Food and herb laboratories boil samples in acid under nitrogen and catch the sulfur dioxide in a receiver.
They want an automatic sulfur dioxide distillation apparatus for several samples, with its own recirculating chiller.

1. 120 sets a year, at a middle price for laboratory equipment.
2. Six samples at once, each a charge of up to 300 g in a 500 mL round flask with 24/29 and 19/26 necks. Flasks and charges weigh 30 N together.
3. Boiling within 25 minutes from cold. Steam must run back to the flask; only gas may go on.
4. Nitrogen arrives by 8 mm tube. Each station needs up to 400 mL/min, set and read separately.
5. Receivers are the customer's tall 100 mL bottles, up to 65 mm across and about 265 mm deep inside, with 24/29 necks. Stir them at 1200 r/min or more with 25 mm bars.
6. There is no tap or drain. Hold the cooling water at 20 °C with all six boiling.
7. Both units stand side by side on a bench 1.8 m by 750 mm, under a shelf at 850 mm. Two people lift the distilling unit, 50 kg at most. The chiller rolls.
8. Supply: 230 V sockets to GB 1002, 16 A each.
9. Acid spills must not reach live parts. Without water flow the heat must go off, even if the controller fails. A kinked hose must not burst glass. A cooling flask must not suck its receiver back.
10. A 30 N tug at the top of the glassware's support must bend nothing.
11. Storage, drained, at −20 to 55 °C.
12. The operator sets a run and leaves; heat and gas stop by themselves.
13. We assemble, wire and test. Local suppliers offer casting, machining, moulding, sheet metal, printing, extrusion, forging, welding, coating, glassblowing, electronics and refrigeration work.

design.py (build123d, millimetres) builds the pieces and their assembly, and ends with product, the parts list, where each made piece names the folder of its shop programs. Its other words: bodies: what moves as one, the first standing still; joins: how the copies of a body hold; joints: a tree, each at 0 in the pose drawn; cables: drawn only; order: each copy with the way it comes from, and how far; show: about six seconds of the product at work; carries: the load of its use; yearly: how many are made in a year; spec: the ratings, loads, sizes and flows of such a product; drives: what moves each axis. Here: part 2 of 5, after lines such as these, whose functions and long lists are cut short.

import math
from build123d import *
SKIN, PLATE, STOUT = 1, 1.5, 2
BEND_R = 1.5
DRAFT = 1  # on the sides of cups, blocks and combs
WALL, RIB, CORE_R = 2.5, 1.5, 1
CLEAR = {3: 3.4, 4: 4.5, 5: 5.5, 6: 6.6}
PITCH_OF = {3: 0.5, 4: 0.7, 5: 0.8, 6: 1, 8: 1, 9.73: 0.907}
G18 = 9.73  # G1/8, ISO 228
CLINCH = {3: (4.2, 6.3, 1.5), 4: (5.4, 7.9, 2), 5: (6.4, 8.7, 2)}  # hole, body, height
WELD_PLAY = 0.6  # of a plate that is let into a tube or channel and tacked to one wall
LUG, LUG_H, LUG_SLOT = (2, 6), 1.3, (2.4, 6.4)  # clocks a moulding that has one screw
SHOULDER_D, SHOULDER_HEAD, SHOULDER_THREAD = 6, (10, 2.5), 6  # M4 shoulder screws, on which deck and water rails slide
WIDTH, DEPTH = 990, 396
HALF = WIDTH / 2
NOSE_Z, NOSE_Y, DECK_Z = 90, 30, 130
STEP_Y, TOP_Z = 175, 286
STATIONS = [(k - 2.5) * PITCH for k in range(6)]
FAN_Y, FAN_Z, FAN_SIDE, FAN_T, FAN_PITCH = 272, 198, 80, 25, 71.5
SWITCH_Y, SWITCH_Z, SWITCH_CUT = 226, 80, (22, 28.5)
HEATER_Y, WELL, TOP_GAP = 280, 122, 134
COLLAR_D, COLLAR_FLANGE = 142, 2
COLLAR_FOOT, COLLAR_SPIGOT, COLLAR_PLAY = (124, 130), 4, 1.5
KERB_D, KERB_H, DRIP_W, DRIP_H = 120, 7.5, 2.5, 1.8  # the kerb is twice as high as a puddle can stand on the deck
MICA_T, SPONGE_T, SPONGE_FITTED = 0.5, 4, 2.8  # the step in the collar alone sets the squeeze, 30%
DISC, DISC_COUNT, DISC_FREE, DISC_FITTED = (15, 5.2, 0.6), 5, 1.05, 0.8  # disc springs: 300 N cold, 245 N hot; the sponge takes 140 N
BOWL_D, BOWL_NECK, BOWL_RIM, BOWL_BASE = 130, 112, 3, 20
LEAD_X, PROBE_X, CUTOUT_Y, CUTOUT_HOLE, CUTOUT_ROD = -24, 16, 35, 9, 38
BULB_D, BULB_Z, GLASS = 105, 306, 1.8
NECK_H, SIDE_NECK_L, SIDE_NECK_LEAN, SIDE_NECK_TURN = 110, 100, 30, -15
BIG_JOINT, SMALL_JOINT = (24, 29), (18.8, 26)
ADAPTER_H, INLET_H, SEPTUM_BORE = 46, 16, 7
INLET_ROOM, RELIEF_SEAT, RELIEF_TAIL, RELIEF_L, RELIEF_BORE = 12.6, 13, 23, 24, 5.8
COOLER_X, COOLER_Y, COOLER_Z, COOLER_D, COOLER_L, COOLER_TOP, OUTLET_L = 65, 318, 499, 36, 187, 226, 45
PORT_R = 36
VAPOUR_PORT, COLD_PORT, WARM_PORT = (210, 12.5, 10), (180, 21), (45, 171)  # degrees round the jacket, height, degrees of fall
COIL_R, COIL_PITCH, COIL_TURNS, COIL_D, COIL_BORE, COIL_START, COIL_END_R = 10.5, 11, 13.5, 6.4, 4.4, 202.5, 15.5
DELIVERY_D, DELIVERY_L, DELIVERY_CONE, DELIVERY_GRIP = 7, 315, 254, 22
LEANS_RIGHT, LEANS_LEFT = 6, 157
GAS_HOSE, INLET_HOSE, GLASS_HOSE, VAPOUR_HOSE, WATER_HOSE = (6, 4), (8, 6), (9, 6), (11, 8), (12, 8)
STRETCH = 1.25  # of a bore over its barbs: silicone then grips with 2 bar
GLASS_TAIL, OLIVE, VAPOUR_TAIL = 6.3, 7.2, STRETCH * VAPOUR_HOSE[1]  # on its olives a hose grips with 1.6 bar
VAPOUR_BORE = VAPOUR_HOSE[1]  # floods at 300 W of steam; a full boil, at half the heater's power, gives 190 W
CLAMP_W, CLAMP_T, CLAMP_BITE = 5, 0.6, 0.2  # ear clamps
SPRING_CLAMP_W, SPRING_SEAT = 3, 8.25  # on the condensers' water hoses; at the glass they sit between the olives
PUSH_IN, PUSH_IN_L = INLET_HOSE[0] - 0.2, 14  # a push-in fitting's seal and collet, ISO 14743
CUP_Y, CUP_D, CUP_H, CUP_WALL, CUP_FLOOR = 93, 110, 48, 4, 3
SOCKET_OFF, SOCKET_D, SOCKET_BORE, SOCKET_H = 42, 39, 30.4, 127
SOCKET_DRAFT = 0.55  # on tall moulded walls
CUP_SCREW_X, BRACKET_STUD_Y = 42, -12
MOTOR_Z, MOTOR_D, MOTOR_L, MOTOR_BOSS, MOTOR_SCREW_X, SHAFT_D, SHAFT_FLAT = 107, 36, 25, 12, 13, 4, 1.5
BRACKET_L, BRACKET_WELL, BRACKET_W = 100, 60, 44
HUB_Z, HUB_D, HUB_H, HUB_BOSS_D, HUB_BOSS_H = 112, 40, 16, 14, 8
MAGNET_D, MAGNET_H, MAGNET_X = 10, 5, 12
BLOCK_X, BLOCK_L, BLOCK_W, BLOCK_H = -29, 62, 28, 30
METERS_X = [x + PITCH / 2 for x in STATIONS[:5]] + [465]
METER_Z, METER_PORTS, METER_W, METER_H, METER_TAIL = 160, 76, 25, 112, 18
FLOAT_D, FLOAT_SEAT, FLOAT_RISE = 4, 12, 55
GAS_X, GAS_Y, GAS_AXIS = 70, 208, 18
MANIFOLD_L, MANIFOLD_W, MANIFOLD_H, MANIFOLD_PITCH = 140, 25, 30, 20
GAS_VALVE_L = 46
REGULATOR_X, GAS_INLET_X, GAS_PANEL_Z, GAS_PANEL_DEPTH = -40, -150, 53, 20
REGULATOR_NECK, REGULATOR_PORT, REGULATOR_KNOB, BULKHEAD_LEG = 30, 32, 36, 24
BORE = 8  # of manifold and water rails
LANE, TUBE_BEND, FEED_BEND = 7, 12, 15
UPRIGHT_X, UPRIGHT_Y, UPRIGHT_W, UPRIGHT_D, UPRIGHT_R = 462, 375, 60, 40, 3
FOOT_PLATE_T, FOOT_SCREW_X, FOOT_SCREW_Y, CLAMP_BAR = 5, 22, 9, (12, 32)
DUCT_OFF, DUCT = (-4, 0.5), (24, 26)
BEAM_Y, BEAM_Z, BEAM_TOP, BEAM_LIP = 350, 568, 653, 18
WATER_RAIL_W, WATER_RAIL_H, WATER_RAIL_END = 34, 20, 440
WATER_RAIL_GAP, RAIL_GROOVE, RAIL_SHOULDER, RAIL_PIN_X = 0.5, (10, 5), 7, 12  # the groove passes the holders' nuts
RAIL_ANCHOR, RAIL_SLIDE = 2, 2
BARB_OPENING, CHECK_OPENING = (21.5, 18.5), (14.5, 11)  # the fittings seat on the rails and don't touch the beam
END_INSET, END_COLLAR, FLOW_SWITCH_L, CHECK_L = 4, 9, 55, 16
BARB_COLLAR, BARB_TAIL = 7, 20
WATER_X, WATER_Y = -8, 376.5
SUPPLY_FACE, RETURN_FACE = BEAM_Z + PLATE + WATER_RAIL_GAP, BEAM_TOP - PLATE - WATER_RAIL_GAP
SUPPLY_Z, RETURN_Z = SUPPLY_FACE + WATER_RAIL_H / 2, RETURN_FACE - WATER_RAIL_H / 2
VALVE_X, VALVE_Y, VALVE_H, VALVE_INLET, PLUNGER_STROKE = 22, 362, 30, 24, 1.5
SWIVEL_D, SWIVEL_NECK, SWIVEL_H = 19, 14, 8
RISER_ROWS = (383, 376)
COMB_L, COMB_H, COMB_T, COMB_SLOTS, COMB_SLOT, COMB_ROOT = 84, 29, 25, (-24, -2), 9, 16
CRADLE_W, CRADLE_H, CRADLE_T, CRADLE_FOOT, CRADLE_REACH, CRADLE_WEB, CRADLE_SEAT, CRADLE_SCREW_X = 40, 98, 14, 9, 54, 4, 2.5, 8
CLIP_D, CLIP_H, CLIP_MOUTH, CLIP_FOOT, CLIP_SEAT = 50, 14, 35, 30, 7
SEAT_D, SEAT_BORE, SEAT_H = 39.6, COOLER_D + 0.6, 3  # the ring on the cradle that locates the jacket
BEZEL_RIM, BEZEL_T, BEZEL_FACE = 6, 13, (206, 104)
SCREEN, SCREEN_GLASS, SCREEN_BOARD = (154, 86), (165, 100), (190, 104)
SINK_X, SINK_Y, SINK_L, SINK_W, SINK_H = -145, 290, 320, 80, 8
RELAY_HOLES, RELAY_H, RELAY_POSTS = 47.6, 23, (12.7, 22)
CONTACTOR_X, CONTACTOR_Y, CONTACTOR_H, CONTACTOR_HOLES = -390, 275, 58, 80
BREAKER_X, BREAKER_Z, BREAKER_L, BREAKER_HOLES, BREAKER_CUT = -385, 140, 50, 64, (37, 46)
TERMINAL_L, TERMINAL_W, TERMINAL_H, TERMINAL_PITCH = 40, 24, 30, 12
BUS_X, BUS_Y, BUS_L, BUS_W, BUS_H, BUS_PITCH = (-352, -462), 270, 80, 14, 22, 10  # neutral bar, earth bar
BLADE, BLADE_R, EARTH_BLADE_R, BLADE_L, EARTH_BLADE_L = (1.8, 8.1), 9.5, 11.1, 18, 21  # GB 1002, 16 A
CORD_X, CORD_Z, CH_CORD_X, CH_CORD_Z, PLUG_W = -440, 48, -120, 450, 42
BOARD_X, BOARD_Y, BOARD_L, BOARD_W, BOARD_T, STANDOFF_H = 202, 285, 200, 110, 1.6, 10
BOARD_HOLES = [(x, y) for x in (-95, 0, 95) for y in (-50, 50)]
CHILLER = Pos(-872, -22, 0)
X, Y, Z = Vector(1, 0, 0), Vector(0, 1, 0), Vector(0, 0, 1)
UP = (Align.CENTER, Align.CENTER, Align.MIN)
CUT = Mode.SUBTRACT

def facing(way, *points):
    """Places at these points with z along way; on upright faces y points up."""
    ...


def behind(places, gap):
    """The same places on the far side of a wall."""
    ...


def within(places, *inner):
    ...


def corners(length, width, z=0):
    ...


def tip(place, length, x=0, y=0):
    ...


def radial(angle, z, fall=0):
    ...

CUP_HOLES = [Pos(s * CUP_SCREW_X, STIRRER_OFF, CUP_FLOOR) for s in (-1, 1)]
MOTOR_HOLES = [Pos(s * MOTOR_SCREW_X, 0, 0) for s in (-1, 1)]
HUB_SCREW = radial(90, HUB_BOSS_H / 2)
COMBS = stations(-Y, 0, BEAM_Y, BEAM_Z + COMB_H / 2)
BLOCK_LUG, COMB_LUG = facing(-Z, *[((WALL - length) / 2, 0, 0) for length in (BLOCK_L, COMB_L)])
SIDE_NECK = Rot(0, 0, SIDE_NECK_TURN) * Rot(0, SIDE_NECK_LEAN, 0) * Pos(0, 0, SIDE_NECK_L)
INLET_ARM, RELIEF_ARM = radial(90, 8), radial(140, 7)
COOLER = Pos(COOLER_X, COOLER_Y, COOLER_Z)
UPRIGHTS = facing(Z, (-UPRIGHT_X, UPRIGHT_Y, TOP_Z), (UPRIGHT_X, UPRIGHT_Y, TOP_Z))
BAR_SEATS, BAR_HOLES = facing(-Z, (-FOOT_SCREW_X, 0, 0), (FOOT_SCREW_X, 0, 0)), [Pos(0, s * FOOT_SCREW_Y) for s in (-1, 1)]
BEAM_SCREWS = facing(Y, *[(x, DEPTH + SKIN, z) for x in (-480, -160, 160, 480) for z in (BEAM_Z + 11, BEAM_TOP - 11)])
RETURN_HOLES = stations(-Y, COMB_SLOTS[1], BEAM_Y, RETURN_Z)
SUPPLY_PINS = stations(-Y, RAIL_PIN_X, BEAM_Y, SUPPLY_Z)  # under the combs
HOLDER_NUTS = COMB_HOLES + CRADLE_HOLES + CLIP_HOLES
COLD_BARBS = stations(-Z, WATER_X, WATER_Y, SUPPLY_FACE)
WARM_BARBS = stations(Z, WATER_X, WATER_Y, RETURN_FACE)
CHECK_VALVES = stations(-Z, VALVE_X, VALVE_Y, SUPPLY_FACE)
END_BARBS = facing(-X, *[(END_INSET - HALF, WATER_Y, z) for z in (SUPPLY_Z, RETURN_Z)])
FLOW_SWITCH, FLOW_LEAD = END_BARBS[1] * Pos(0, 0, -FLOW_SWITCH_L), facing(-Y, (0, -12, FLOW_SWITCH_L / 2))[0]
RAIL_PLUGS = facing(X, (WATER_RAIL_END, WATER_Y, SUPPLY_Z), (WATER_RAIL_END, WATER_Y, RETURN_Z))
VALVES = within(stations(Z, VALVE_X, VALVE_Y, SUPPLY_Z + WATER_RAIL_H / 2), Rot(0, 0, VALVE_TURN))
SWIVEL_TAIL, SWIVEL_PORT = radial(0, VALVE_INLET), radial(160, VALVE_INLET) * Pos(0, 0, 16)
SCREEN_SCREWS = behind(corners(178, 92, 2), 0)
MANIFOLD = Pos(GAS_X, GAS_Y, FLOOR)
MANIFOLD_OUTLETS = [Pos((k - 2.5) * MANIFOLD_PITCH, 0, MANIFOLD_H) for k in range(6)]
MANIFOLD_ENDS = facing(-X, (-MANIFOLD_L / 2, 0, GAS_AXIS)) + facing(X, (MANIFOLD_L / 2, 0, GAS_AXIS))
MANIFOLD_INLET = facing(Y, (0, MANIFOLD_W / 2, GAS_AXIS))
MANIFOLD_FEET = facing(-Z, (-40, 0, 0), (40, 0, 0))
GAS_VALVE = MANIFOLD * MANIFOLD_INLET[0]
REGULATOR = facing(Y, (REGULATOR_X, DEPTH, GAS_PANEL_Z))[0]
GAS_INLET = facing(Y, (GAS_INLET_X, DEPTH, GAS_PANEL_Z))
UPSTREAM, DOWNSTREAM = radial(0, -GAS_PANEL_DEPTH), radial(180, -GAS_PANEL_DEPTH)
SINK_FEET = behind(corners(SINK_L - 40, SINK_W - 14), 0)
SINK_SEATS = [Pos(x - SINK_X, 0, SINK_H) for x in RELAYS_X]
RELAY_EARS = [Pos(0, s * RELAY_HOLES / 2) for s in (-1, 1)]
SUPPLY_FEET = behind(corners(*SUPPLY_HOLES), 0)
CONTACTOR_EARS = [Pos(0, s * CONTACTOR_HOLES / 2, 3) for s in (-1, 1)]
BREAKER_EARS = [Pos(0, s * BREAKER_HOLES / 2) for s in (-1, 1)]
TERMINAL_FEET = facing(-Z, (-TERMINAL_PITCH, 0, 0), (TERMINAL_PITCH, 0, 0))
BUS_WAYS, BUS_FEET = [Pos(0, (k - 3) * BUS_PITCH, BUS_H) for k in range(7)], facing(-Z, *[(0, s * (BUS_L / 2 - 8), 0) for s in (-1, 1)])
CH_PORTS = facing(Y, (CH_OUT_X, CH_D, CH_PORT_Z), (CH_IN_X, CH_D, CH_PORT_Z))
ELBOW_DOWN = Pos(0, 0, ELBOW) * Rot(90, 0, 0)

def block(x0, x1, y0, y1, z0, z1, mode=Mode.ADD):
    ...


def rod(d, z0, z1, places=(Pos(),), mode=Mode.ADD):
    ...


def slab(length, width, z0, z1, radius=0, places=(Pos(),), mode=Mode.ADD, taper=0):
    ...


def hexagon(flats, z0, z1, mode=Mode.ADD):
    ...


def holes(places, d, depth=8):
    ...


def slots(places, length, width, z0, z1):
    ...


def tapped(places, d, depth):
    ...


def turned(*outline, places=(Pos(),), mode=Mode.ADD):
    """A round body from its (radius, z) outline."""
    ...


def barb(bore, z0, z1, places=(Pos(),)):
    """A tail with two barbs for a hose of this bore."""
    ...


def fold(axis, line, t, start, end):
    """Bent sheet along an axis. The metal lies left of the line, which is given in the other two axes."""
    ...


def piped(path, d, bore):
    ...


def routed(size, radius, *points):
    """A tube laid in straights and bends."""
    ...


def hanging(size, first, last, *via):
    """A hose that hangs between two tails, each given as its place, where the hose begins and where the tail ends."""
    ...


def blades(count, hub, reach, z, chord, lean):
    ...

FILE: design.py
def make_bowl_collar():
    """Keeps the bowl off deck and paint. Its foot pinches the deck on the can's rim; outside the foot lies the sponge, under a flange that falls outward."""
    bore, spigot, kerb, r = BOWL_NECK / 2 + 0.5, WELL / 2 - COLLAR_PLAY, KERB_D / 2, COLLAR_D / 2
    heel, toe = (d / 2 for d in COLLAR_FOOT)
    flange = SPONGE_FITTED + COLLAR_FLANGE
    with BuildPart() as collar:
        turned((bore, -COLLAR_SPIGOT), (spigot - 1, -COLLAR_SPIGOT), (spigot, 1 - COLLAR_SPIGOT), (spigot, 1), (heel - 1, 1), (heel, 0), (toe, 0), (toe, SPONGE_FITTED),
               (r, SPONGE_FITTED), (r, flange - 0.5), (r - 1, flange), (kerb, flange + 0.4), (kerb, KERB_H), (bore, KERB_H))
    return collar.part


def make_disc_stack():  # in series under the bowl's nut, drawn as fitted
    (outer, inner), t, high = (d / 2 for d in DISC[:2]), DISC[2], DISC_FITTED
    places = [Pos(0, 0, (k + k % 2) * high) * Rot(180 * (k % 2), 0, 0) for k in range(DISC_COUNT)]
    with BuildPart() as stack:
        turned((outer - 0.4, 0), (outer, 0), (outer, t), (inner + 0.4, high), (inner, high), (inner, high - t), places=places)
    return stack.part


def make_gasket(d, bore, t):
    with BuildPart() as gasket:
        rod(d, 0, t)
        rod(bore, 0, t, mode=CUT)
    return gasket.part


def make_thermocouple():
    with BuildPart() as probe:
        rod(4, -6, 0)
        rod(6, 0, BOWL_BASE + 14)
        hexagon(8, BOWL_BASE + 5, BOWL_BASE + 10)
    return probe.part


def make_cutout():  # its sensing rod stands in the bowl, beside the wire
    with BuildPart() as cutout:
        rod(3, -CUTOUT_ROD, 0)
        rod(4, -5, 0)
        hexagon(16, 0, 3)
        rod(15, 3, 12)
        slab(26, 6.3, 11.2, 12)
    return cutout.part


# Receivers and stirrers

def cone(d, z0, z1, draft, at=(0, 0), mode=Mode.ADD):
    """A drafted round: d at z0, narrower by draft toward z1."""
    with Locations((*at, z0)):
        Cone(d / 2, d / 2 - (z1 - z0) * math.tan(math.radians(draft)), z1 - z0, align=UP, mode=mode)


def hollow(room, floor):
    """Takes a core out of a moulding, with the edges round its floor (0 the lowest, -1 the highest) rounded."""
    add(room.fillet(CORE_R, room.edges().group_by(Axis.Z)[floor]), mode=CUT)


def make_receiver_cup():
    r = CUP_D / 2 - CUP_WALL
    rim = r + (CUP_H - CUP_FLOOR) * math.tan(math.radians(SOCKET_DRAFT))
    with BuildPart() as bore:
        cone(SOCKET_BORE, CUP_FLOOR, SOCKET_H, -SOCKET_DRAFT, (0, -SOCKET_OFF))
    with BuildPart() as cup:
        cone(CUP_D, 0, CUP_H, DRAFT)
        turned((0, CUP_FLOOR), (r - CORE_R, CUP_FLOOR), (r, CUP_FLOOR + CORE_R), (rim, CUP_H), (0, CUP_H), mode=CUT)
        cone(SOCKET_D, 0, SOCKET_H, SOCKET_DRAFT, (0, -SOCKET_OFF))
        hollow(bore.solid(), 0)
        with Locations(*CUP_HOLES):
            CounterSinkHole(CLEAR[3] / 2, 3.36, CUP_FLOOR, 90)
    return cup.part


def make_stirrer_bracket():  # hangs on two studs of its own, and stays when the cup is unscrewed
    high, well = DECK_Z - SKIN - PLATE - MOTOR_Z, BRACKET_WELL / 2
    with BuildPart() as bracket:
        fold("y", [(-BRACKET_L / 2, high), (-well, high), (-well, 0), (well, 0), (well, high), (BRACKET_L / 2, high)], PLATE, -BRACKET_W / 2, BRACKET_W / 2)
        holes([Pos(0, 0, PLATE)], MOTOR_BOSS + 0.3)
        holes(within(MOTOR_HOLES, Pos(0, 0, PLATE)), CLEAR[3])
        for y, d in ((0, CLINCH[3][0]), (BRACKET_STUD_Y, CLEAR[3])):
            holes([Pos(s * CUP_SCREW_X, y, high + PLATE) for s in (-1, 1)], d)
    return bracket.part


def make_stirrer_hub():
    with BuildPart() as hub:
        rod(HUB_BOSS_D, 0, HUB_BOSS_H)
        rod(HUB_D, HUB_BOSS_H, HUB_H)
        chamfer([edge for edge in hub.edges().filter_by(GeomType.CIRCLE) if edge.radius > HUB_BOSS_D or edge.center().Z < 1], 0.5)
        rod(SHAFT_D + 0.02, 0, HUB_H, mode=CUT)
        rod(MAGNET_D + 0.1, HUB_H - MAGNET_H, HUB_H, [Pos(-MAGNET_X, 0), Pos(MAGNET_X, 0)], CUT)
        rod(3, 0, HUB_BOSS_D, [HUB_SCREW], CUT)
    return hub.part


def make_stirrer_motor():
    with BuildPart() as motor:
        rod(MOTOR_D, -MOTOR_L, 0)
        chamfer(motor.edges().filter_by(GeomType.CIRCLE), 1)
        rod(MOTOR_BOSS, 0, 2)
        block(-5, 5, MOTOR_D / 2 - 2, MOTOR_D / 2 + 4, 2 - MOTOR_L, 8 - MOTOR_L)
        rod(SHAFT_D + 0.06, -20, 2, mode=CUT)
        rod(24.2, -19.1, -6.9, mode=CUT)
        rod(3, -6, 0, MOTOR_HOLES, CUT)
    return motor.part


def make_stirrer_rotor():
    with BuildPart() as rotor:
        rod(SHAFT_D, -19.5, 18)
        chamfer(rotor.edges().sort_by(Axis.Z)[-1], 0.4)
        rod(24, -19, -7)
        block(-2, 2, SHAFT_FLAT, SHAFT_D, 5, 18, CUT)
    return rotor.part


def make_magnet():
    with BuildPart() as magnet:
        rod(MAGNET_D, 0, MAGNET_H)
        chamfer(magnet.edges().filter_by(GeomType.CIRCLE), 0.2)
    return magnet.part


def make_deck_block():
    well = 18  # for its screw
    pocket = (BLOCK_L - well) / 2 - WALL - RIB + 0.5
    with BuildPart() as middle:
        slab(well, BLOCK_W - 2 * WALL, BLOCK_H, WALL, 1.6, taper=DRAFT)
    with BuildPart() as ends:
        slab(pocket, BLOCK_W - 2 * WALL, 0, BLOCK_H - WALL, 1.6, [Pos(s * ((BLOCK_L - pocket) / 2 - WALL), 0) for s in (-1, 1)], taper=DRAFT)
    with BuildPart() as rest:
        slab(BLOCK_L, BLOCK_W, 0, BLOCK_H, 3, taper=DRAFT)
        hollow(middle.solid(), 0)
        for room in ends.solids():
            hollow(room, -1)
        holes([Pos(0, 0, WALL)], CLEAR[4])
        slab(*LUG, 0, LUG_H, places=[BLOCK_LUG], taper=5)
    return rest.part


# Frame

def make_upright():
    with BuildPart() as upright:
        slab(UPRIGHT_W, UPRIGHT_D, 0, BEAM_Z - TOP_Z, UPRIGHT_R)
        slab(UPRIGHT_W - 2 * PLATE, UPRIGHT_D - 2 * PLATE, 0, BEAM_Z - TOP_Z, UPRIGHT_R - PLATE, mode=CUT)
    return upright.part


def make_foot_plate():
    with BuildPart() as plate:
        slab(UPRIGHT_W - 2 * PLATE - WELD_PLAY, UPRIGHT_D - 2 * PLATE - WELD_PLAY, 0, FOOT_PLATE_T, 2.5, [Pos(0, WELD_PLAY / 2)])
        slab(*DUCT, 0, FOOT_PLATE_T, 3, [Pos(*DUCT_OFF)], CUT)
        holes(within(BAR_SEATS, *BAR_HOLES), 5)
    return plate.part


def make_clamp_bar():  # backs the top rail under an upright
    with BuildPart() as bar:
        slab(*CLAMP_BAR, 0, FOOT_PLATE_T)
        rod(CLEAR[5], 0, FOOT_PLATE_T, BAR_HOLES, CUT)
    return bar.part


def make_beam():
    with BuildPart() as beam:
        fold("x", [(DEPTH, BEAM_TOP - BEAM_LIP), (DEPTH, BEAM_TOP), (BEAM_Y, BEAM_TOP), (BEAM_Y, BEAM_Z), (DEPTH, BEAM_Z), (DEPTH, BEAM_Z + BEAM_LIP)], PLATE, -HALF, HALF)
        holes(HOLDER_NUTS + BEAM_SCREWS, CLINCH[4][0])
        for row in (SUPPLY_PINS, RETURN_HOLES):
            holes([row[RAIL_ANCHOR]], SHOULDER_D + 0.4)
            slots(row[:RAIL_ANCHOR] + row[RAIL_ANCHOR + 1:], SHOULDER_D + 2 * RAIL_SLIDE, SHOULDER_D + 0.6, -PLATE, 0)
        slots(COLD_BARBS + WARM_BARBS, *BARB_OPENING, 0, WATER_RAIL_GAP + PLATE)
        slots(CHECK_VALVES, *CHECK_OPENING, 0, WATER_RAIL_GAP + PLATE)
        slab(*LUG_SLOT, 0, PLATE, places=within(COMBS, COMB_LUG), mode=CUT)
        slab(*DUCT, 0, BEAM_Z - TOP_Z + PLATE, 3, [UPRIGHTS[1] * Pos(*DUCT_OFF)], CUT)
    return beam.part


def beam_cap(x, ports):
    with BuildPart() as cap:
        slab(DEPTH - BEAM_Y - 2 * PLATE - WELD_PLAY, BEAM_TOP - BEAM_Z - 2 * PLATE - WELD_PLAY, 0, PLATE, BEND_R, facing(X, (x, (BEAM_Y + DEPTH - WELD_PLAY) / 2, (BEAM_Z + BEAM_TOP) / 2)))
        if ports:
            notches = [port * Pos(0, s * WATER_RAIL_H / 2) * Rot(0, 0, 90) for port, s in zip(ports, (-1, 1))]
            slots(notches, BARB_OPENING[1] + WATER_RAIL_H, BARB_OPENING[1], 0, END_INSET)
    return cap.part


def make_port_cap():
    return beam_cap(-HALF, END_BARBS)


def make_end_cap():
    return beam_cap(HALF - PLATE, [])


def make_beam_cover():
    with BuildPart() as cover:
        slab(WIDTH - 2, BEAM_TOP - BEAM_Z - 4, 0, SKIN, 2, facing(Y, (0, DEPTH, (BEAM_Z + BEAM_TOP) / 2)))
        holes(BEAM_SCREWS, CLEAR[4])
    return cover.part


def in_groove(places):
    return within(places, Pos(0, 0, -PLATE - RAIL_GROOVE[1]))


# Tapped holes of the machined bars: places, thread, depth
SUPPLY_RAIL_TAPS = [(COLD_BARBS + END_BARBS[:1] + RAIL_PLUGS[:1], G18, 10.5), (in_groove(SUPPLY_PINS), 4, 8)]
GAS_WAY_TAPS = (CHECK_VALVES + VALVES, 5, 8.5)
RETURN_RAIL_TAPS = [(WARM_BARBS + [FLOW_SWITCH] + RAIL_PLUGS[1:], G18, 10.5), (in_groove(RETURN_HOLES), 4, 8)]
MANIFOLD_TAPS = [(MANIFOLD_ENDS + MANIFOLD_INLET, G18, 9), (MANIFOLD_OUTLETS, 5, 7), (MANIFOLD_FEET, 4, 8)]


def water_rail(port, taps):  # rigid PVC, which neither corrodes beside copper and brass nor sweats
    start, _, z = port.position
    wide, deep = RAIL_GROOVE
    with BuildPart() as rail:
        slab(WATER_RAIL_W, WATER_RAIL_H, start, WATER_RAIL_END, 2, facing(X, (0, BEAM_Y + PLATE + WATER_RAIL_W / 2, z)))
        slab(2 * deep, wide, -HALF, HALF, 1, facing(X, (0, BEAM_Y + PLATE, z)), CUT)
        rod(BORE, -HALF, HALF, facing(X, (0, WATER_Y, z)), CUT)
        for tap in taps:
            tapped(*tap)
    return rail.part


def make_supply_rail():
    with BuildPart() as rail:
        add(water_rail(END_BARBS[0], SUPPLY_RAIL_TAPS))
        holes(*GAS_WAY_TAPS)
        holes(VALVES, 5 - PITCH_OF[5], WATER_RAIL_H)
    return rail.part


def make_return_rail():
    return water_rail(FLOW_SWITCH, RETURN_RAIL_TAPS)


def make_flow_switch():  # in the beam, where all six coils' water leaves
    with BuildPart() as switch:
        rod(G18, -7, 0)
        hexagon(17, 0, 8)
        rod(16, 8, FLOW_SWITCH_L - 10)
        hexagon(17, FLOW_SWITCH_L - 10, FLOW_SWITCH_L)
        slab(8, 26, -6, 0, 1, [FLOW_LEAD])
        rod(6, -7, FLOW_SWITCH_L, mode=CUT)
        holes([Pos(0, 0, FLOW_SWITCH_L)], G18, 9)
    return switch.part


def make_hose_comb():
    slots = [Pos(x, 0) for x in COMB_SLOTS]
    screw = (COMB_SLOTS[1], SUPPLY_Z - BEAM_Z - COMB_H / 2)
    with BuildPart() as room:  # cored out from the back
        slab(COMB_L - 2 * WALL, COMB_H - 2 * WALL, 0, COMB_T - WALL, 1.5, taper=DRAFT)
        fillet(room.edges().group_by(Axis.Z)[-1], CORE_R)
        slab(COMB_SLOT + 2 * WALL, 2 * COMB_H, COMB_T, COMB_ROOT - WALL, places=slots, mode=CUT, taper=DRAFT)
        cone(9, 0, COMB_ROOT, -DRAFT, screw, CUT)
    with BuildPart() as comb:
        slab(COMB_L, COMB_H, 0, COMB_T, 3, taper=DRAFT)
        slab(COMB_SLOT, 2 * COMB_H, COMB_T, COMB_ROOT, places=slots, mode=CUT, taper=DRAFT)
        add(room.part, mode=CUT)
        cone(CLEAR[4], 0, COMB_ROOT, -SOCKET_DRAFT, screw, CUT)
        slab(*LUG, 0, LUG_H, places=[COMB_LUG], taper=5)
    return comb.part


CRADLE_SCREWS = facing(-Y, *[(s * CRADLE_SCREW_X, -CRADLE_WEB, SUPPLY_Z - COOLER_Z + CRADLE_FOOT) for s in (-1, 1)])


def cradle_moulding():
    """A foot on a channel; y = 0 is the beam's face. It leaves the mould tilted by its draft, so that its back stays square to the foot."""
    slope = math.tan(math.radians(SOCKET_DRAFT))
    half, seat = CRADLE_W / 2, (0, COOLER_Y - BEAM_Y)

    def wedge(wide, front, back, z0, z1, rear_lean, sign=1, mode=Mode.ADD):
        lean = sign * slope * (z1 - z0)
        with BuildPart() as body:
            for z, x, y0, y1 in ((z0, wide, front, back), (z1, wide - lean, front + 2 * lean, back + rear_lean * abs(lean))):
                with BuildSketch(Plane.XY.offset(z)):
                    Polygon((-x, y0), (x, y0), (x, y1), (-x, y1), align=None)
            loft(ruled=True)
        add(body.part, mode=mode)

    with BuildPart() as cradle:
        wedge(half, -CRADLE_REACH, 0, 0, CRADLE_FOOT, 0)
        wedge(half, -CRADLE_T, 0, 0, CRADLE_H, 0)
        wedge(half - 4, -CRADLE_T - 2, -CRADLE_WEB, CRADLE_FOOT, CRADLE_H, 2, -1, CUT)
        slab(CRADLE_W - 2 * WALL - 1, CRADLE_REACH - 2 * WALL - 1, 0, CRADLE_FOOT - 3, 2, [Pos(0, -CRADLE_REACH / 2)], CUT, 2 * DRAFT)
        cone(12 + 2 * WALL, 0, CRADLE_FOOT - 1, -2 * DRAFT, seat)
        cone(SEAT_D, CRADLE_FOOT, CRADLE_FOOT + SEAT_H, 2 * DRAFT, seat)
        cone(SEAT_BORE, CRADLE_FOOT, CRADLE_FOOT + SEAT_H, -2 * DRAFT, seat, CUT)
        cone(12, 0, CRADLE_FOOT, -2 * DRAFT, seat, CUT)
    return cradle.part


def make_condenser_cradle():
    with BuildPart() as cradle:
        add(cradle_moulding())
        holes(CRADLE_SCREWS, CLEAR[4])
    return cradle.part


def clip_outline():
    reach = BEAM_Y - COOLER_Y
    with BuildSketch() as outline:
        Circle(CLIP_D / 2)
        Polygon((CLIP_D / 2 - 3, 11), (CLIP_FOOT / 2, reach), (-CLIP_FOOT / 2, reach), (3 - CLIP_D / 2, 11), align=None)
        fillet(outline.vertices().filter_by_position(Axis.Y, 5, reach - 5), 12)
        Circle(COOLER_D / 2 + 0.5, mode=CUT)
        Rectangle(CLIP_MOUTH, CLIP_D, align=(Align.CENTER, Align.MAX), mode=CUT)
        fillet(outline.vertices().group_by(Axis.Y)[0], 2)
    return outline.sketch


def make_condenser_clip():
    screw = facing(-Y, (0, BEAM_Y - COOLER_Y - CLIP_SEAT, 0))
    with BuildPart() as clip:
        extrude(clip_outline(), CLIP_H / 2, both=True)
        holes(screw, CLEAR[4])
        rod(8.5, 0, COOLER_D / 2, screw, CUT)
    return clip.part


# Glassware

def ground_cone(joint):
    """The 1:10 taper of a ground joint, from its small end up to z = 0."""
    d, length = joint
    return [(d / 2 - length / 20, -length), (d / 2, 0)]


def olives(end, places=(Pos(),)):
    """Two beads for a hose, on a glass tail that ends at z = end."""
    root, crest = GLASS_TAIL / 2, OLIVE / 2
    turned((0, -5.5), (root, -5.5), (crest, -5), (crest, -2), (root, 0), (0, 0), places=within(places, Pos(0, 0, end), Pos(0, 0, end - 6.5)))


def make_flask():
    necks = ((Pos(0, 0, NECK_H), BIG_JOINT, NECK_H), (SIDE_NECK, SMALL_JOINT, SIDE_NECK_L))
    with BuildPart() as flask:
        Sphere(BULB_D / 2, rotation=(0, 0, 180))
        for place, (d, length), reach in necks:
            r = d / 2 + 2
            turned((0, 40 - reach), (r - 2, 40 - reach), (r - 2, -length - 5), (r - 1, -length), (r, -4), (r + 1.5, -3), (r + 1.5, 0), (0, 0), places=[place])
        Sphere(BULB_D / 2 - GLASS, rotation=(0, 0, 180), mode=CUT)
        for place, (d, length), reach in necks:
            turned((0, 30 - reach), (d / 2 - 2, 30 - reach), (d / 2 - 2, -length - 5), *ground_cone((d, length)), (0, 0), places=[place], mode=CUT)
    return flask.part

def make_flask_adapter():
    with BuildPart() as adapter:
        turned(*ground_cone(BIG_JOINT), (10.6, 1.75), (10.6, 10), (10, 17), (6.5, 25), (VAPOUR_TAIL / 2, 28), (VAPOUR_TAIL / 2, ADAPTER_H),
               (VAPOUR_BORE / 2, ADAPTER_H), (VAPOUR_BORE / 2, 26), (8, 16), (9, 0), (9, -BIG_JOINT[1]))
    return adapter.part


def make_gas_inlet():
    """Nitrogen goes down the dip tube. The hollow cone round that tube joins the flask's steam space to the relief arm."""
    dip, room = SIDE_NECK_L + 40, INLET_ROOM / 2
    with BuildPart() as inlet:
        turned((2, -dip), (3, -dip), (3, 10), (room, 10), (room, -SMALL_JOINT[1]), *ground_cone(SMALL_JOINT), (8, 1.75), (8, 12), (6, INLET_H),
               (SEPTUM_BORE / 2, INLET_H), (SEPTUM_BORE / 2, 12), (2, 12))
        rod(STRETCH * GAS_HOSE[1], room, 24, [INLET_ARM])
        rod(4.4, 2.02, room + 1, [INLET_ARM])
        rod(2.4, 0, 24, [INLET_ARM], CUT)
        rod(GLASS_TAIL, room + 0.5, RELIEF_TAIL, [RELIEF_ARM])
        rod(4, 4, RELIEF_TAIL, [RELIEF_ARM], CUT)
    return inlet.part


def make_flask_relief():
    """With a hose kinked it blows the steam to the rear, at 2.2 kPa for 190 W: 1 N on the largest joint, and short of the 3 kPa that lift acid to the beam."""
    grip, bore = RELIEF_TAIL - RELIEF_SEAT, RELIEF_BORE / 2
    with BuildPart() as valve:
        turned((0, RELIEF_L), (2, RELIEF_L), (4.5, grip + 4), (4.5, 0), (bore, 0), (bore, grip + 4), (0, RELIEF_L - 1))  # its lips are drawn shut and round
    return valve.part


def make_septum():  # the acid goes through it by syringe, into the closed and purged flask
    with BuildPart() as septum:
        rod(SEPTUM_BORE + 0.6, -4, 0)
        rod(11, 0, 2)
    return septum.part


def make_condenser_jacket():
    """Water runs in the coil. Vapour rises round it, condensate drains back by the vapour port, and the gas leaves down the middle."""
    r = COOLER_D / 2
    vapour, water = [radial(*VAPOUR_PORT)], [radial(*COLD_PORT), radial(*WARM_PORT)]
    with BuildPart() as jacket:
        turned((0, 0), (r - 1, 0), (r, 1), (r, COOLER_L - 4), (r - 2, COOLER_L), (10, COOLER_L + 6), (11.4, COOLER_TOP - 4), (12.9, COOLER_TOP - 3), (12.9, COOLER_TOP), (0, COOLER_TOP))
        turned((0, 5), (r - GLASS, 5), (r - GLASS, COOLER_L - 6), (8, COOLER_L + 5), *[(x, z + COOLER_TOP) for x, z in ground_cone(SMALL_JOINT)], (0, COOLER_TOP), mode=CUT)
        rod(GLASS_TAIL, -OUTLET_L, COOLER_L)
        olives(OUTLET_L, [Rot(180, 0, 0)])
        rod(4, -OUTLET_L, COOLER_L, mode=CUT)
        rod(VAPOUR_TAIL, r - 1.5, PORT_R, vapour)
        rod(VAPOUR_BORE, r - 4, PORT_R, vapour, CUT)
        rod(GLASS_TAIL, COIL_END_R, PORT_R, water)
        olives(PORT_R, water)
        rod(COIL_BORE, COIL_END_R, PORT_R, water, CUT)
    return jacket.part


def make_condenser_coil():
    cold, warm = radial(*COLD_PORT), radial(*WARM_PORT)
    rise = COIL_PITCH * COIL_TURNS
    turns = Pos(0, 0, (COLD_PORT[1] + WARM_PORT[1] - rise) / 2) * Rot(0, 0, COIL_START) * Edge.make_helix(COIL_PITCH, rise, COIL_R)
    with BuildPart() as coil:
        with BuildLine() as path:
            add(turns)
            Spline(tip(cold, COIL_END_R), turns @ 0, tangents=(-cold.z_axis.direction, turns % 0))
            Spline(turns @ 1, tip(warm, COIL_END_R), tangents=(turns % 1, warm.z_axis.direction))
        piped(path.wire(), COIL_D, COIL_BORE)
    return coil.part


def make_stopper():
    with BuildPart() as stopper:
        turned((0, -SMALL_JOINT[1]), *ground_cone(SMALL_JOINT), (7, 3), (11, 5), (11, 8), (0, 9))
    return stopper.part


def make_joint_clip(joint):
    """Drawn as fitted: one fork lies under the socket's bead, the other on the cone's shoulder."""
    r, t = joint[0] / 2, 1
    back, under, over = r + 4, -3.8 - t, 1.625
    with BuildPart() as clip:
        block(-5, 5, -back - t, -back, under, over + t)
        for bore, z in ((r + 2.3, under), (r - 1.3, over)):
            rod(2 * bore + 5, z, z + t)
            block(-5, 5, -back - t, -bore, z, z + t)
            rod(2 * bore, z, z + t, mode=CUT)
            block(-0.95 * bore, 0.95 * bore, 0, 2 * bore, z, z + t, CUT)  # the mouth, which snaps over the glass
    return clip.part


def make_delivery_tube():
    r = DELIVERY_D / 2
    vent = [radial(0, DELIVERY_CONE + 14)]
    with BuildPart() as tube:
        turned(*ground_cone(BIG_JOINT), (10, 6), (10, 22), (r - 1, 32), (r - 1, 29), (8.2, 21), (8.2, -BIG_JOINT[1]), places=[Pos(0, 0, DELIVERY_CONE)])
        rod(6, 9, 36, vent)
        rod(4, 7, 36, vent, CUT)
        turned((2, 0), (r, 0), (r, DELIVERY_L - DELIVERY_GRIP - 3), (GLASS_TAIL / 2, DELIVERY_L - DELIVERY_GRIP - 1), (GLASS_TAIL / 2, DELIVERY_L), (2, DELIVERY_L))
        olives(DELIVERY_L)
        rod(4, DELIVERY_L - 12, DELIVERY_L, mode=CUT)
    return tube.part


def parked(turn):
    """A delivery tube that leans in its socket, from the foot of one side to the rim of the other."""
    depth = SOCKET_H - CUP_FLOOR
    play = (SOCKET_BORE - DELIVERY_D) / 2 - CORE_R
    lean = math.atan((2 * play + CORE_R + depth * math.tan(math.radians(SOCKET_DRAFT)) - 0.22) / depth)
    return Pos(0, CUP_Y - SOCKET_OFF, DECK_Z + CUP_FLOOR) * Rot(0, 0, turn) * Pos(-play, 0, DELIVERY_D / 2 * math.sin(lean)) * Rot(0, math.degrees(lean), 0)


# Hoses of one station, about its middle

def cooler_port(port):
    return COOLER * radial(*port), PORT_R - 13, PORT_R


def make_vapour_hose():
    return hanging(VAPOUR_HOSE, (Pos(0, HEATER_Y, BULB_Z + NECK_H), ADAPTER_H - 14, ADAPTER_H), cooler_port(VAPOUR_PORT), (9, 285, 491))


def make_cold_hose():
    return hanging(GLASS_HOSE, (*facing(-Z, (WATER_X, WATER_Y, SUPPLY_FACE - BARB_COLLAR)), 0, BARB_TAIL), cooler_port(COLD_PORT), (-16, 358, 511), (-10, 326, 510))


def make_warm_hose():
    return hanging(GLASS_HOSE, cooler_port(WARM_PORT), (Pos(WATER_X, WATER_Y, RETURN_FACE + BARB_COLLAR), 0, BARB_TAIL), (106, 385, 678), (70, 412, 697), (14, 392, 709))


def make_gas_hose():
    return hanging(GAS_HOSE, (*facing(-Z, (VALVE_X, VALVE_Y, SUPPLY_FACE - CHECK_L)), 3, 14), (Pos(0, HEATER_Y, BULB_Z) * SIDE_NECK * INLET_ARM, 13, 24), (33, 348, 478), (62, 322, 415))


def delivery_hose(turn, *via):
    return hanging(GLASS_HOSE, (COOLER * Rot(180, 0, 0), OUTLET_L - DELIVERY_GRIP, OUTLET_L), (parked(turn), DELIVERY_L - DELIVERY_GRIP, DELIVERY_L), *via)


def make_right_delivery_hose():
    return delivery_hose(LEANS_RIGHT, (80, 300, 395), (98, 240, 366), (90, 160, 415), (68, 90, 466))


def make_left_delivery_hose():
    return delivery_hose(LEANS_LEFT, (84, 296, 398), (76, 215, 378), (15, 160, 425), (-40, 104, 474))


def chiller_hose(k, *via):
    return hanging(WATER_HOSE, (END_BARBS[k], END_COLLAR, END_COLLAR + BARB_TAIL), (CHILLER * CH_PORTS[k] * ELBOW_DOWN, 14, 34), *via)


def make_supply_hose():
    return chiller_hose(0, (-557, 369, 549), (-556, 375, 513), (-546, 385, 300), (-564, 420, 130), (-640, 545, 60), (-715, 560, 220), (-735, 535, 400))


def make_return_hose():
    return chiller_hose(1, (-556, 383, 560), (-562, 385, 300), (-590, 405, 120), (-690, 520, 35), (-780, 555, 200), (-790, 538, 400))


def make_hose_clamp(hose):
    bore = hose[0] - CLAMP_BITE
    with BuildPart() as clamp:
        rod(bore + 2 * CLAMP_T, 0, CLAMP_W)
        slab(4, 6, 0, CLAMP_W, 1, [Pos(0, bore / 2)])
        slab(4 - 2 * CLAMP_T, 3 - 2 * CLAMP_T, 0, CLAMP_W, places=[Pos(0, bore / 2 + 1.5)], mode=CUT)
        rod(bore, 0, CLAMP_W, mode=CUT)
    return clamp.part


def make_spring_clamp():
    r = (GLASS_HOSE[0] - CLAMP_BITE) / 2
    with BuildPart() as spring:
        rod(2 * (r + CLAMP_T), 0, SPRING_CLAMP_W)
        for s in (-1, 1):  # the band's ends cross, which isn't drawn, so pliers that squeeze these tabs open it
            block(s, s * (1 + CLAMP_T), r - 1, r + 4, 0, SPRING_CLAMP_W)
        rod(2 * r, 0, SPRING_CLAMP_W, mode=CUT)
        block(-1, 1, 0, r + 1, 0, SPRING_CLAMP_W, CUT)
    return spring.part


# Nitrogen

def make_flowmeter_body():
    ports, middle = [Pos(0, 0), Pos(0, METER_PORTS)], METER_W / 2
    upward = facing(Y, (0, 0, middle))
    with BuildPart() as body:
        slab(METER_W, METER_H, 0, METER_W, 2, [Pos(0, METER_PORTS / 2 - 3)])
        rod(14, METER_W, METER_W + 8)
        rod(10, -8, 0, ports)
        barb(GAS_HOSE[1], 8, METER_TAIL, behind(ports, 0))
        rod(6, 8, METER_W + 8, ports, CUT)
        rod(2.4, -METER_TAIL, 8, ports, CUT)
        rod(2, 0, METER_PORTS, upward, CUT)
        with Locations(upward[0] * Pos(0, 0, FLOAT_SEAT)):
            Cone(FLOAT_D / 2 + 0.05, FLOAT_D / 2 + 0.25, FLOAT_D + FLOAT_RISE, align=UP, mode=CUT)
        slab(6, 0.6, METER_W - 0.4, METER_W, places=[Pos(6, FLOAT_SEAT + FLOAT_D / 2 + FLOAT_RISE * k / 5) for k in range(6)], mode=CUT)
    return body.part


def make_flowmeter_plug():
    with BuildPart() as plug:
        rod(6, 16, METER_W)
        rod(13, METER_W, METER_W + 3)
        slab(13, 1.2, METER_W + 1.5, METER_W + 3, mode=CUT)
    return plug.part


def make_flowmeter_needle():
    with BuildPart() as needle:
        turned((0, 3), (0.5, 3), (1.2, 8), (1.8, 8), (1.8, 17), (3, 17), (3, 36), (11, 36), (11, 50), (9.5, 52), (6, 52), (6, 51), (0, 51))
        rod(3, 36, 52, [Rot(0, 0, 30 * k) * Pos(11.8, 0) for k in range(12)], CUT)
    return needle.part


def make_knob_cap():
    with BuildPart() as cap:
        rod(12, 51, 52.4)
    return cap.part


def make_flowmeter_float():
    with BuildPart() as bob:
        rod(FLOAT_D, FLOAT_SEAT, FLOAT_SEAT + FLOAT_D, facing(Y, (0, 0, METER_W / 2)))
    return bob.part


def make_gas_manifold():
    with BuildPart() as manifold:
        slab(MANIFOLD_L, MANIFOLD_W, 0, MANIFOLD_H)
        holes(MANIFOLD_ENDS[:1], BORE, MANIFOLD_L)
        for tap in MANIFOLD_TAPS:
            tapped(*tap)
    return manifold.part


def make_gas_valve():
    with BuildPart() as valve:
        rod(G18, -7, 0)
        hexagon(14, 0, 6)
        slab(24, 24, 6, GAS_VALVE_L, 2)
        rod(26, 12, 44, facing(Y, (0, 0, 24)))
        rod(4, -7, GAS_VALVE_L, mode=CUT)
        rod(PUSH_IN, GAS_VALVE_L - PUSH_IN_L, GAS_VALVE_L, mode=CUT)
    return valve.part


def make_regulator():  # set and read from outside, on the rear cover
    ports, dial = [UPSTREAM, DOWNSTREAM], REGULATOR_KNOB - 1
    with BuildPart() as regulator:
        slab(36, 36, -36, -SKIN, 4)
        rod(REGULATOR_NECK, -SKIN, 9)
        rod(28, 9, REGULATOR_KNOB)
        rod(3, 14, REGULATOR_KNOB, [Rot(0, 0, 30 * k) * Pos(14.8, 0) for k in range(12)], CUT)
        rod(24, dial, REGULATOR_KNOB, mode=CUT)
        slab(0.6, 3, dial - 0.3, dial, places=[Rot(0, 0, 135 - 67.5 * k) * Pos(0, 9.5) for k in range(5)], mode=CUT)
        slab(1, 9, dial, dial + 0.5, places=[Rot(0, 0, 135) * Pos(0, 3)])
        rod(14, 0, REGULATOR_PORT, ports)
        rod(4, 0, REGULATOR_PORT, ports, CUT)
        rod(PUSH_IN, REGULATOR_PORT - PUSH_IN_L, REGULATOR_PORT, ports, CUT)
    return regulator.part


def make_relief_valve():
    with BuildPart() as valve:
        rod(G18, -7, 0)
        hexagon(14, 0, 8)
        rod(12, 8, 28)
        rod(4, -7, 6, mode=CUT)
        rod(3, -6, 6, [radial(0, 14)], CUT)
    return valve.part


def make_pressure_switch():
    with BuildPart() as switch:
        rod(G18, -7, 0)
        hexagon(19, 0, 8)
        rod(22, 8, 30)
        slab(0.8, 6.3, 30, 38, places=[Pos(-4, 0), Pos(4, 0)])
        rod(4, -7, 6, mode=CUT)
    return switch.part


def make_gas_bulkhead():  # push-in elbow for 8 mm tube, ISO 14743
    with BuildPart() as fitting:
        rod(14, -SKIN, 16)
        slab(17, 17, -GAS_PANEL_DEPTH - 8, -SKIN, 2)
        rod(14, 0, BULKHEAD_LEG, [DOWNSTREAM])
        rod(5, -GAS_PANEL_DEPTH - 3, 16, mode=CUT)
        rod(INLET_HOSE[0], 0, 16, mode=CUT)
        rod(4, 0, BULKHEAD_LEG, [DOWNSTREAM], CUT)
        rod(PUSH_IN, BULKHEAD_LEG - PUSH_IN_L, BULKHEAD_LEG, [DOWNSTREAM], CUT)
    return fitting.part


def make_suck_back_valve():  # round, so that it screws in close to the beam's web
    with BuildPart() as valve:
        rod(5, -5, 0)
        hexagon(14, 0, 4)
        rod(18, 4, VALVE_INLET - SWIVEL_H / 2)
        rod(SWIVEL_NECK, 4, VALVE_H)
        rod(18, VALVE_INLET + SWIVEL_H / 2, VALVE_H)
        rod(2.4, -5, VALVE_INLET + 1.5, mode=CUT)
        rod(2, 0, SWIVEL_NECK, [SWIVEL_TAIL], CUT)
        rod(3.06, 8, VALVE_H, [Pos(-5, 0)], CUT)
        rod(5.1, 9, 17 + PLUNGER_STROKE, [Pos(-5, 0)], CUT)
    return valve.part


def make_valve_swivel():  # the valve's banjo inlet, which stands still while the valve turns
    low, high = VALVE_INLET - SWIVEL_H / 2, VALVE_INLET + SWIVEL_H / 2
    with BuildPart() as swivel:
        rod(SWIVEL_D, low, high)
        barb(GAS_HOSE[1], 8, 20, [SWIVEL_TAIL])
        rod(SWIVEL_H - 0.4, -8, 0, [SWIVEL_PORT])
        rod(SWIVEL_NECK + 0.06, low, high, mode=CUT)
        rod(SWIVEL_NECK + 2.5, VALVE_INLET - 1.5, VALVE_INLET + 1.5, mode=CUT)
        rod(2, 0, 20, [SWIVEL_TAIL], CUT)
        holes([SWIVEL_PORT], 2, 10)
        holes([SWIVEL_PORT], 5, 6.5)
    return swivel.part


def make_station_relief():  # keeps the riser at 0.05 bar while the valve is off; it lies before the check valve, and passes only dry nitrogen
    with BuildPart() as valve:
        rod(5, -5, 0)
        hexagon(8, 0, 4)
        rod(7, 4, 15)
        rod(2, -5, 3, mode=CUT)
        rod(2, -4, 4, [radial(0, 10)], CUT)
    return valve.part


def make_check_valve():  # nitrogen and the vent's air go down to the flask, and nothing comes back into the beam
    with BuildPart() as valve:
        rod(5, -7, 0)
        hexagon(8, 0, CHECK_L)
        rod(2.6, -7, CHECK_L, mode=CUT)
        holes([Pos(0, 0, CHECK_L)], 5, 7.5)
    return valve.part


def make_valve_plunger():
    with BuildPart() as plunger:
        rod(3, 9, VALVE_H + 2, [Pos(-5, 0)])
        rod(5, 9, 17, [Pos(-5, 0)])
    return plunger.part


def make_inlet_tube():
    with BuildPart() as tube:
        piped(Edge.make_line(tip(GAS_INLET[0] * DOWNSTREAM, BULKHEAD_LEG - PUSH_IN_L), tip(REGULATOR * UPSTREAM, REGULATOR_PORT - PUSH_IN_L)), *INLET_HOSE)
    return tube.part


def make_regulated_tube():
    start, end = tip(REGULATOR * DOWNSTREAM, REGULATOR_PORT - PUSH_IN_L), tip(GAS_VALVE, GAS_VALVE_L - PUSH_IN_L)
    return routed(INLET_HOSE, 30, start, (GAS_X, start.Y, start.Z), (GAS_X, end.Y + 40, end.Z), end)


def make_feed_tube(k):  # manifold to flowmeter
    start = tip(MANIFOLD * MANIFOLD_OUTLETS[k], 3)
    x, lane = METERS_X[k], 88 + 12 * min(k, 5 - k)
    return routed(GAS_HOSE, FEED_BEND, start, (start.X, GAS_Y, lane), (x, GAS_Y, lane), (x, GAS_Y, METER_Z), (x, STEP_Y + 8, METER_Z))


def make_riser_tube(k):  # flowmeter, up the right upright, to the suck-back valve
    x, high, lane = METERS_X[k], METER_Z + METER_PORTS, 165 + LANE * k
    column, row = METERS_X[5] - LANE * (2 - k // 2), RISER_ROWS[k % 2]
    end = tip(VALVES[k] * SWIVEL_TAIL, 10)
    corner = Vector(STATIONS[k] + METERS_X[5] - STATIONS[5], RISER_ROWS[1], end.Z)
    shelf = end.Z - (LANE + 1) * (2 - k // 2)
    across, along = ([(column, GAS_Y, lane)], [(column, row, shelf), (corner.X + 60, row, shelf)]) if k < 5 else ([], [])
    return routed(GAS_HOSE, TUBE_BEND, (x, STEP_Y + 8, high), (x, GAS_Y, high), (x, GAS_Y, lane), *across, (column, row, lane), *along, corner, end)


# Electrics

def make_heat_sink():  # flat bar that spreads the relays' 14 W into the base
    with BuildPart() as sink:
        slab(SINK_L, SINK_W, 0, SINK_H)
        holes(within(SINK_SEATS, *RELAY_EARS) + SINK_FEET, 4, SINK_H)
    return sink.part


def make_controller_board():
    with BuildPart() as board:
        slab(BOARD_L, BOARD_W, 0, BOARD_T)
        holes([Pos(x, y, BOARD_T) for x, y in BOARD_HOLES], 3.2)
    return board.part


def make_solid_state_relay():
    with BuildPart() as relay:
        slab(45, 60, 0, RELAY_H - 2, 2)
        slab(11, 14, 3, RELAY_H, places=RELAY_EARS, mode=CUT)
        rod(CLEAR[4], 0, 3, RELAY_EARS, CUT)
        rod(7, RELAY_H - 2, RELAY_H, corners(2 * RELAY_POSTS[0], 2 * RELAY_POSTS[1]))
    return relay.part


SUPPLY_POSTS = {name: Pos(-19 + 9.5 * k, 57, 16) for k, name in enumerate(("plus", "minus", "earth", "neutral", "live"))}


def make_power_supply():
    with BuildPart() as supply:
        slab(97, 129, 0, 30)
        block(-50, 50, 48, 65, 14, 30, CUT)
        rod(6, -2, 0, SUPPLY_POSTS.values())
        slab(70, 3, 29, 30, places=[Pos(0, y) for y in range(-50, 40, 10)], mode=CUT)
        holes(SUPPLY_FEET, 3, 4)
    return supply.part


def make_contactor():
    with BuildPart() as contactor:
        slab(36, CONTACTOR_HOLES + 12, 0, 3, 3)
        slab(36, 66, 3, CONTACTOR_H - 2, 2)
        rod(7, CONTACTOR_H - 2, CONTACTOR_H, [Pos(x, y) for x in (-9, 9) for y in (-25, 0, 25)])
        holes(CONTACTOR_EARS, CLEAR[4])
    return contactor.part


def make_breaker():
    with BuildPart() as breaker:
        slab(36, 80, 2 - BREAKER_L, 0, 2)
        slab(BREAKER_CUT[0] - 1, BREAKER_CUT[1] - 1, 0, 6, 1)
        block(-14, 14, 2, 9, 6, 15)
        rod(7, 6, 8, [Pos(0, -13)])
        rod(7, -BREAKER_L, 2 - BREAKER_L, corners(18, 60))
        holes(BREAKER_EARS, 4, 8)
    return breaker.part


def make_main_switch():
    with BuildPart() as switch:
        slab(25, 31, 0, 2.2, 1.5)
        slab(SWITCH_CUT[0] - 0.2, SWITCH_CUT[1] - 0.2, -17, 0)
        slab(8, SWITCH_CUT[1] + 1, -SKIN, -8, taper=5)
        slab(6.3, 0.8, -26, -17, places=corners(11, 10))
        slab(18.4, 24.4, -6, 2.2, mode=CUT)
        rod(3.1, -10.2, 10.2, facing(X, (0, 0, -1)), CUT)
    return switch.part


def make_switch_rocker():
    with BuildPart() as rocker:
        with BuildSketch(Plane.YZ):
            Polygon((-11, -2), (0, -4), (11, -1), (11, 7), (0, 4), (-11, 3.5), align=None)
        extrude(amount=9, both=True)
        rod(3, -10.1, 10.1, facing(X, (0, 0, -1)))
    return rocker.part


def make_touchscreen():
    with BuildPart() as screen:
        slab(*SCREEN_BOARD, 2, 2 + BOARD_T)
        slab(*SCREEN_GLASS, 2 + BOARD_T, BEZEL_T - 2.3)
        slab(*SCREEN, BEZEL_T - 2.3, BEZEL_T - 0.5)
        block(-8, 8, -33, -27, -4, 2)
        holes(SCREEN_SCREWS, 3.2)
    return screen.part


def make_fan_frame():
    with BuildPart() as frame:
        slab(FAN_SIDE, FAN_SIDE, 0, FAN_T, 4)
        rod(FAN_SIDE - 3.6, 0, FAN_T, mode=CUT)
        rod(35, 0, 3)
        slab(FAN_SIDE - 1, 4, 0, 3, places=[Pos(), Rot(0, 0, 90)])
        rod(8, 3, 18)
        rod(4, 0, FAN_T, corners(FAN_PITCH, FAN_PITCH), CUT)
    return frame.part


def make_fan_rotor():
    with BuildPart() as rotor:
        rod(35, 3.2, FAN_T - 0.5)
        blades(7, 17.5, FAN_SIDE / 2 - 3, 14, 20, 50)
        rod(8.06, 3, 18.1, mode=CUT)
    return rotor.part


def make_ring_terminal():
    with BuildPart() as terminal:
        rod(9, 0, 1)
        block(0, 9, -2, 2, 0, 1)
        block(8, 16, -2.5, 2.5, 0, 5)
        rod(4.3, 0, 1, mode=CUT)
    return terminal.part


# P-clips of the cable looms
P_CLIP_D = 20  # diameter of the cable, pipe or hose that it holds
P_CLIP_W = 12  # width of the steel band
P_CLIP_T = 0.8  # thickness of the band
P_CLIP_LINER = 1.5  # thickness of the rubber under the band
P_CLIP_BEND = 1.5  # inner radius of the upper leg's bend
P_CLIP_HOLE = 5.3  # screw hole
P_CLIP_HX = 15.5  # from the bundle's axis to the screw
P_CLIP_END = 21.5  # from the bundle's axis to the legs' end
P_CLIP_RUN = 7.96  # straight rubber on the lower leg
P_CLIP_ARC = 299  # how far the rubber goes round the loop
P_CLIP_WIDE = 14.4  # width over the rubber


def make_p_clip_band():
    r, b = P_CLIP_D / 2 + P_CLIP_LINER + P_CLIP_T / 2, P_CLIP_BEND + P_CLIP_T / 2  # to the middle of the band: the loop, the upper leg's bend
    zl, zu = r + P_CLIP_T / 2, 1.5 * P_CLIP_T + 0.2
    fall = math.asin((zl - zu - b) / (r + b))
    xb = (r + b) * math.cos(fall)
    deg = math.degrees(fall)
    with BuildPart() as band:
        with BuildLine(Plane.XZ) as path:
            Line((P_CLIP_END, P_CLIP_T / 2), (0, P_CLIP_T / 2))
            CenterArc((0, zl), r, -90, -270 - deg)
            CenterArc((xb, zu + b), b, 180 - deg, 90 + deg)
            Line((xb, zu), (P_CLIP_END, zu))
        with BuildSketch(Plane(origin=(P_CLIP_END, 0, P_CLIP_T / 2), x_dir=(0, 1, 0), z_dir=(-1, 0, 0))):
            Rectangle(P_CLIP_W, P_CLIP_T)
        sweep(path=path.line)
        with Locations((P_CLIP_HX, 0)):
            Cylinder(P_CLIP_HOLE / 2, 10, mode=Mode.SUBTRACT)
        fillet(band.edges().filter_by(Axis.Z).group_by(Axis.X)[-1], 0.4 * P_CLIP_W)  # the legs' rounded ends
    return band.part


def make_p_clip_liner():
    r = P_CLIP_D / 2 + P_CLIP_LINER  # the band's inside
    zl = r + P_CLIP_T
    with BuildPart() as liner:
        with BuildSketch(Plane.YZ) as channel:  # a channel that grips the band's edges
            with Locations((0, (P_CLIP_T + P_CLIP_LINER - 0.8) / 2)):
                Rectangle(P_CLIP_WIDE, P_CLIP_T + P_CLIP_LINER + 0.8)
            with Locations((0, P_CLIP_T / 2)):
                Rectangle(P_CLIP_W + 0.1, P_CLIP_T + 0.1, mode=Mode.SUBTRACT)
            with Locations((0, -0.5)):
                Rectangle(P_CLIP_W - 4, 1.2, mode=Mode.SUBTRACT)
        extrude(amount=P_CLIP_RUN)
        revolve(channel.sketch, axis=Axis((0, 0, zl), (0, 1, 0)), revolution_arc=P_CLIP_ARC)
        split(bisect_by=Plane.XY)  # the screw presses the lips flat on the face below
    return liner.part


def make_floor_clip():
    with BuildPart() as clip:
        slab(15, 32, 0, 7, 1)
        slab(15, 27, 1.5, 5.5, mode=CUT)
    return clip.part


def make_duct_grommet():
    with BuildPart() as grommet:
        for grow, z0, z1, mode in ((1.5, 0, 1.5, Mode.ADD), (0, -PLATE, 0, Mode.ADD), (0.6, -PLATE - 1, -PLATE, Mode.ADD), (-1.5, -PLATE - 1, 1.5, CUT)):
            slab(DUCT[0] + 2 * grow, DUCT[1] + 2 * grow, z0, z1, 3 + grow, mode=mode)
    return grommet.part


def make_terminal_block():
    with BuildPart() as terminals:
        slab(TERMINAL_L, TERMINAL_W, 0, TERMINAL_H - 2, 2)
        rod(8, TERMINAL_H - 2, TERMINAL_H, [Pos(k * TERMINAL_PITCH, 0) for k in (-1, 0, 1)])
        holes(TERMINAL_FEET, 4, 9)
    return terminals.part


def make_terminal_bar():
    with BuildPart() as bar:
        slab(BUS_W, BUS_L, 0, BUS_H - 2, 2)
        rod(6, -2, 0, BUS_WAYS)
        holes(BUS_FEET, 4, 9)
    return bar.part


def make_cord_gland():
    with BuildPart() as gland:
        rod(16, -9, 0)
        hexagon(20, 0, 5)
        turned((0, 5), (9.5, 5), (9.5, 17), (6, 22), (0, 22))
        rod(8.2, -9, 22, mode=CUT)
    return gland.part


def make_mains_plug():  # three flat pins, GB 1002, 16 A
    with BuildPart() as plug:
        slab(PLUG_W, PLUG_W, -22, 0, 8)
        rod(13, 0, 22)
        slab(*BLADE, -22 - EARTH_BLADE_L, -22, places=[Pos(0, EARTH_BLADE_R)])
        slab(*BLADE, -22 - BLADE_L, -22, places=[Rot(0, 0, s * 120) * Pos(0, BLADE_R) * Rot(0, 0, 90) for s in (-1, 1)])
    return plug.part
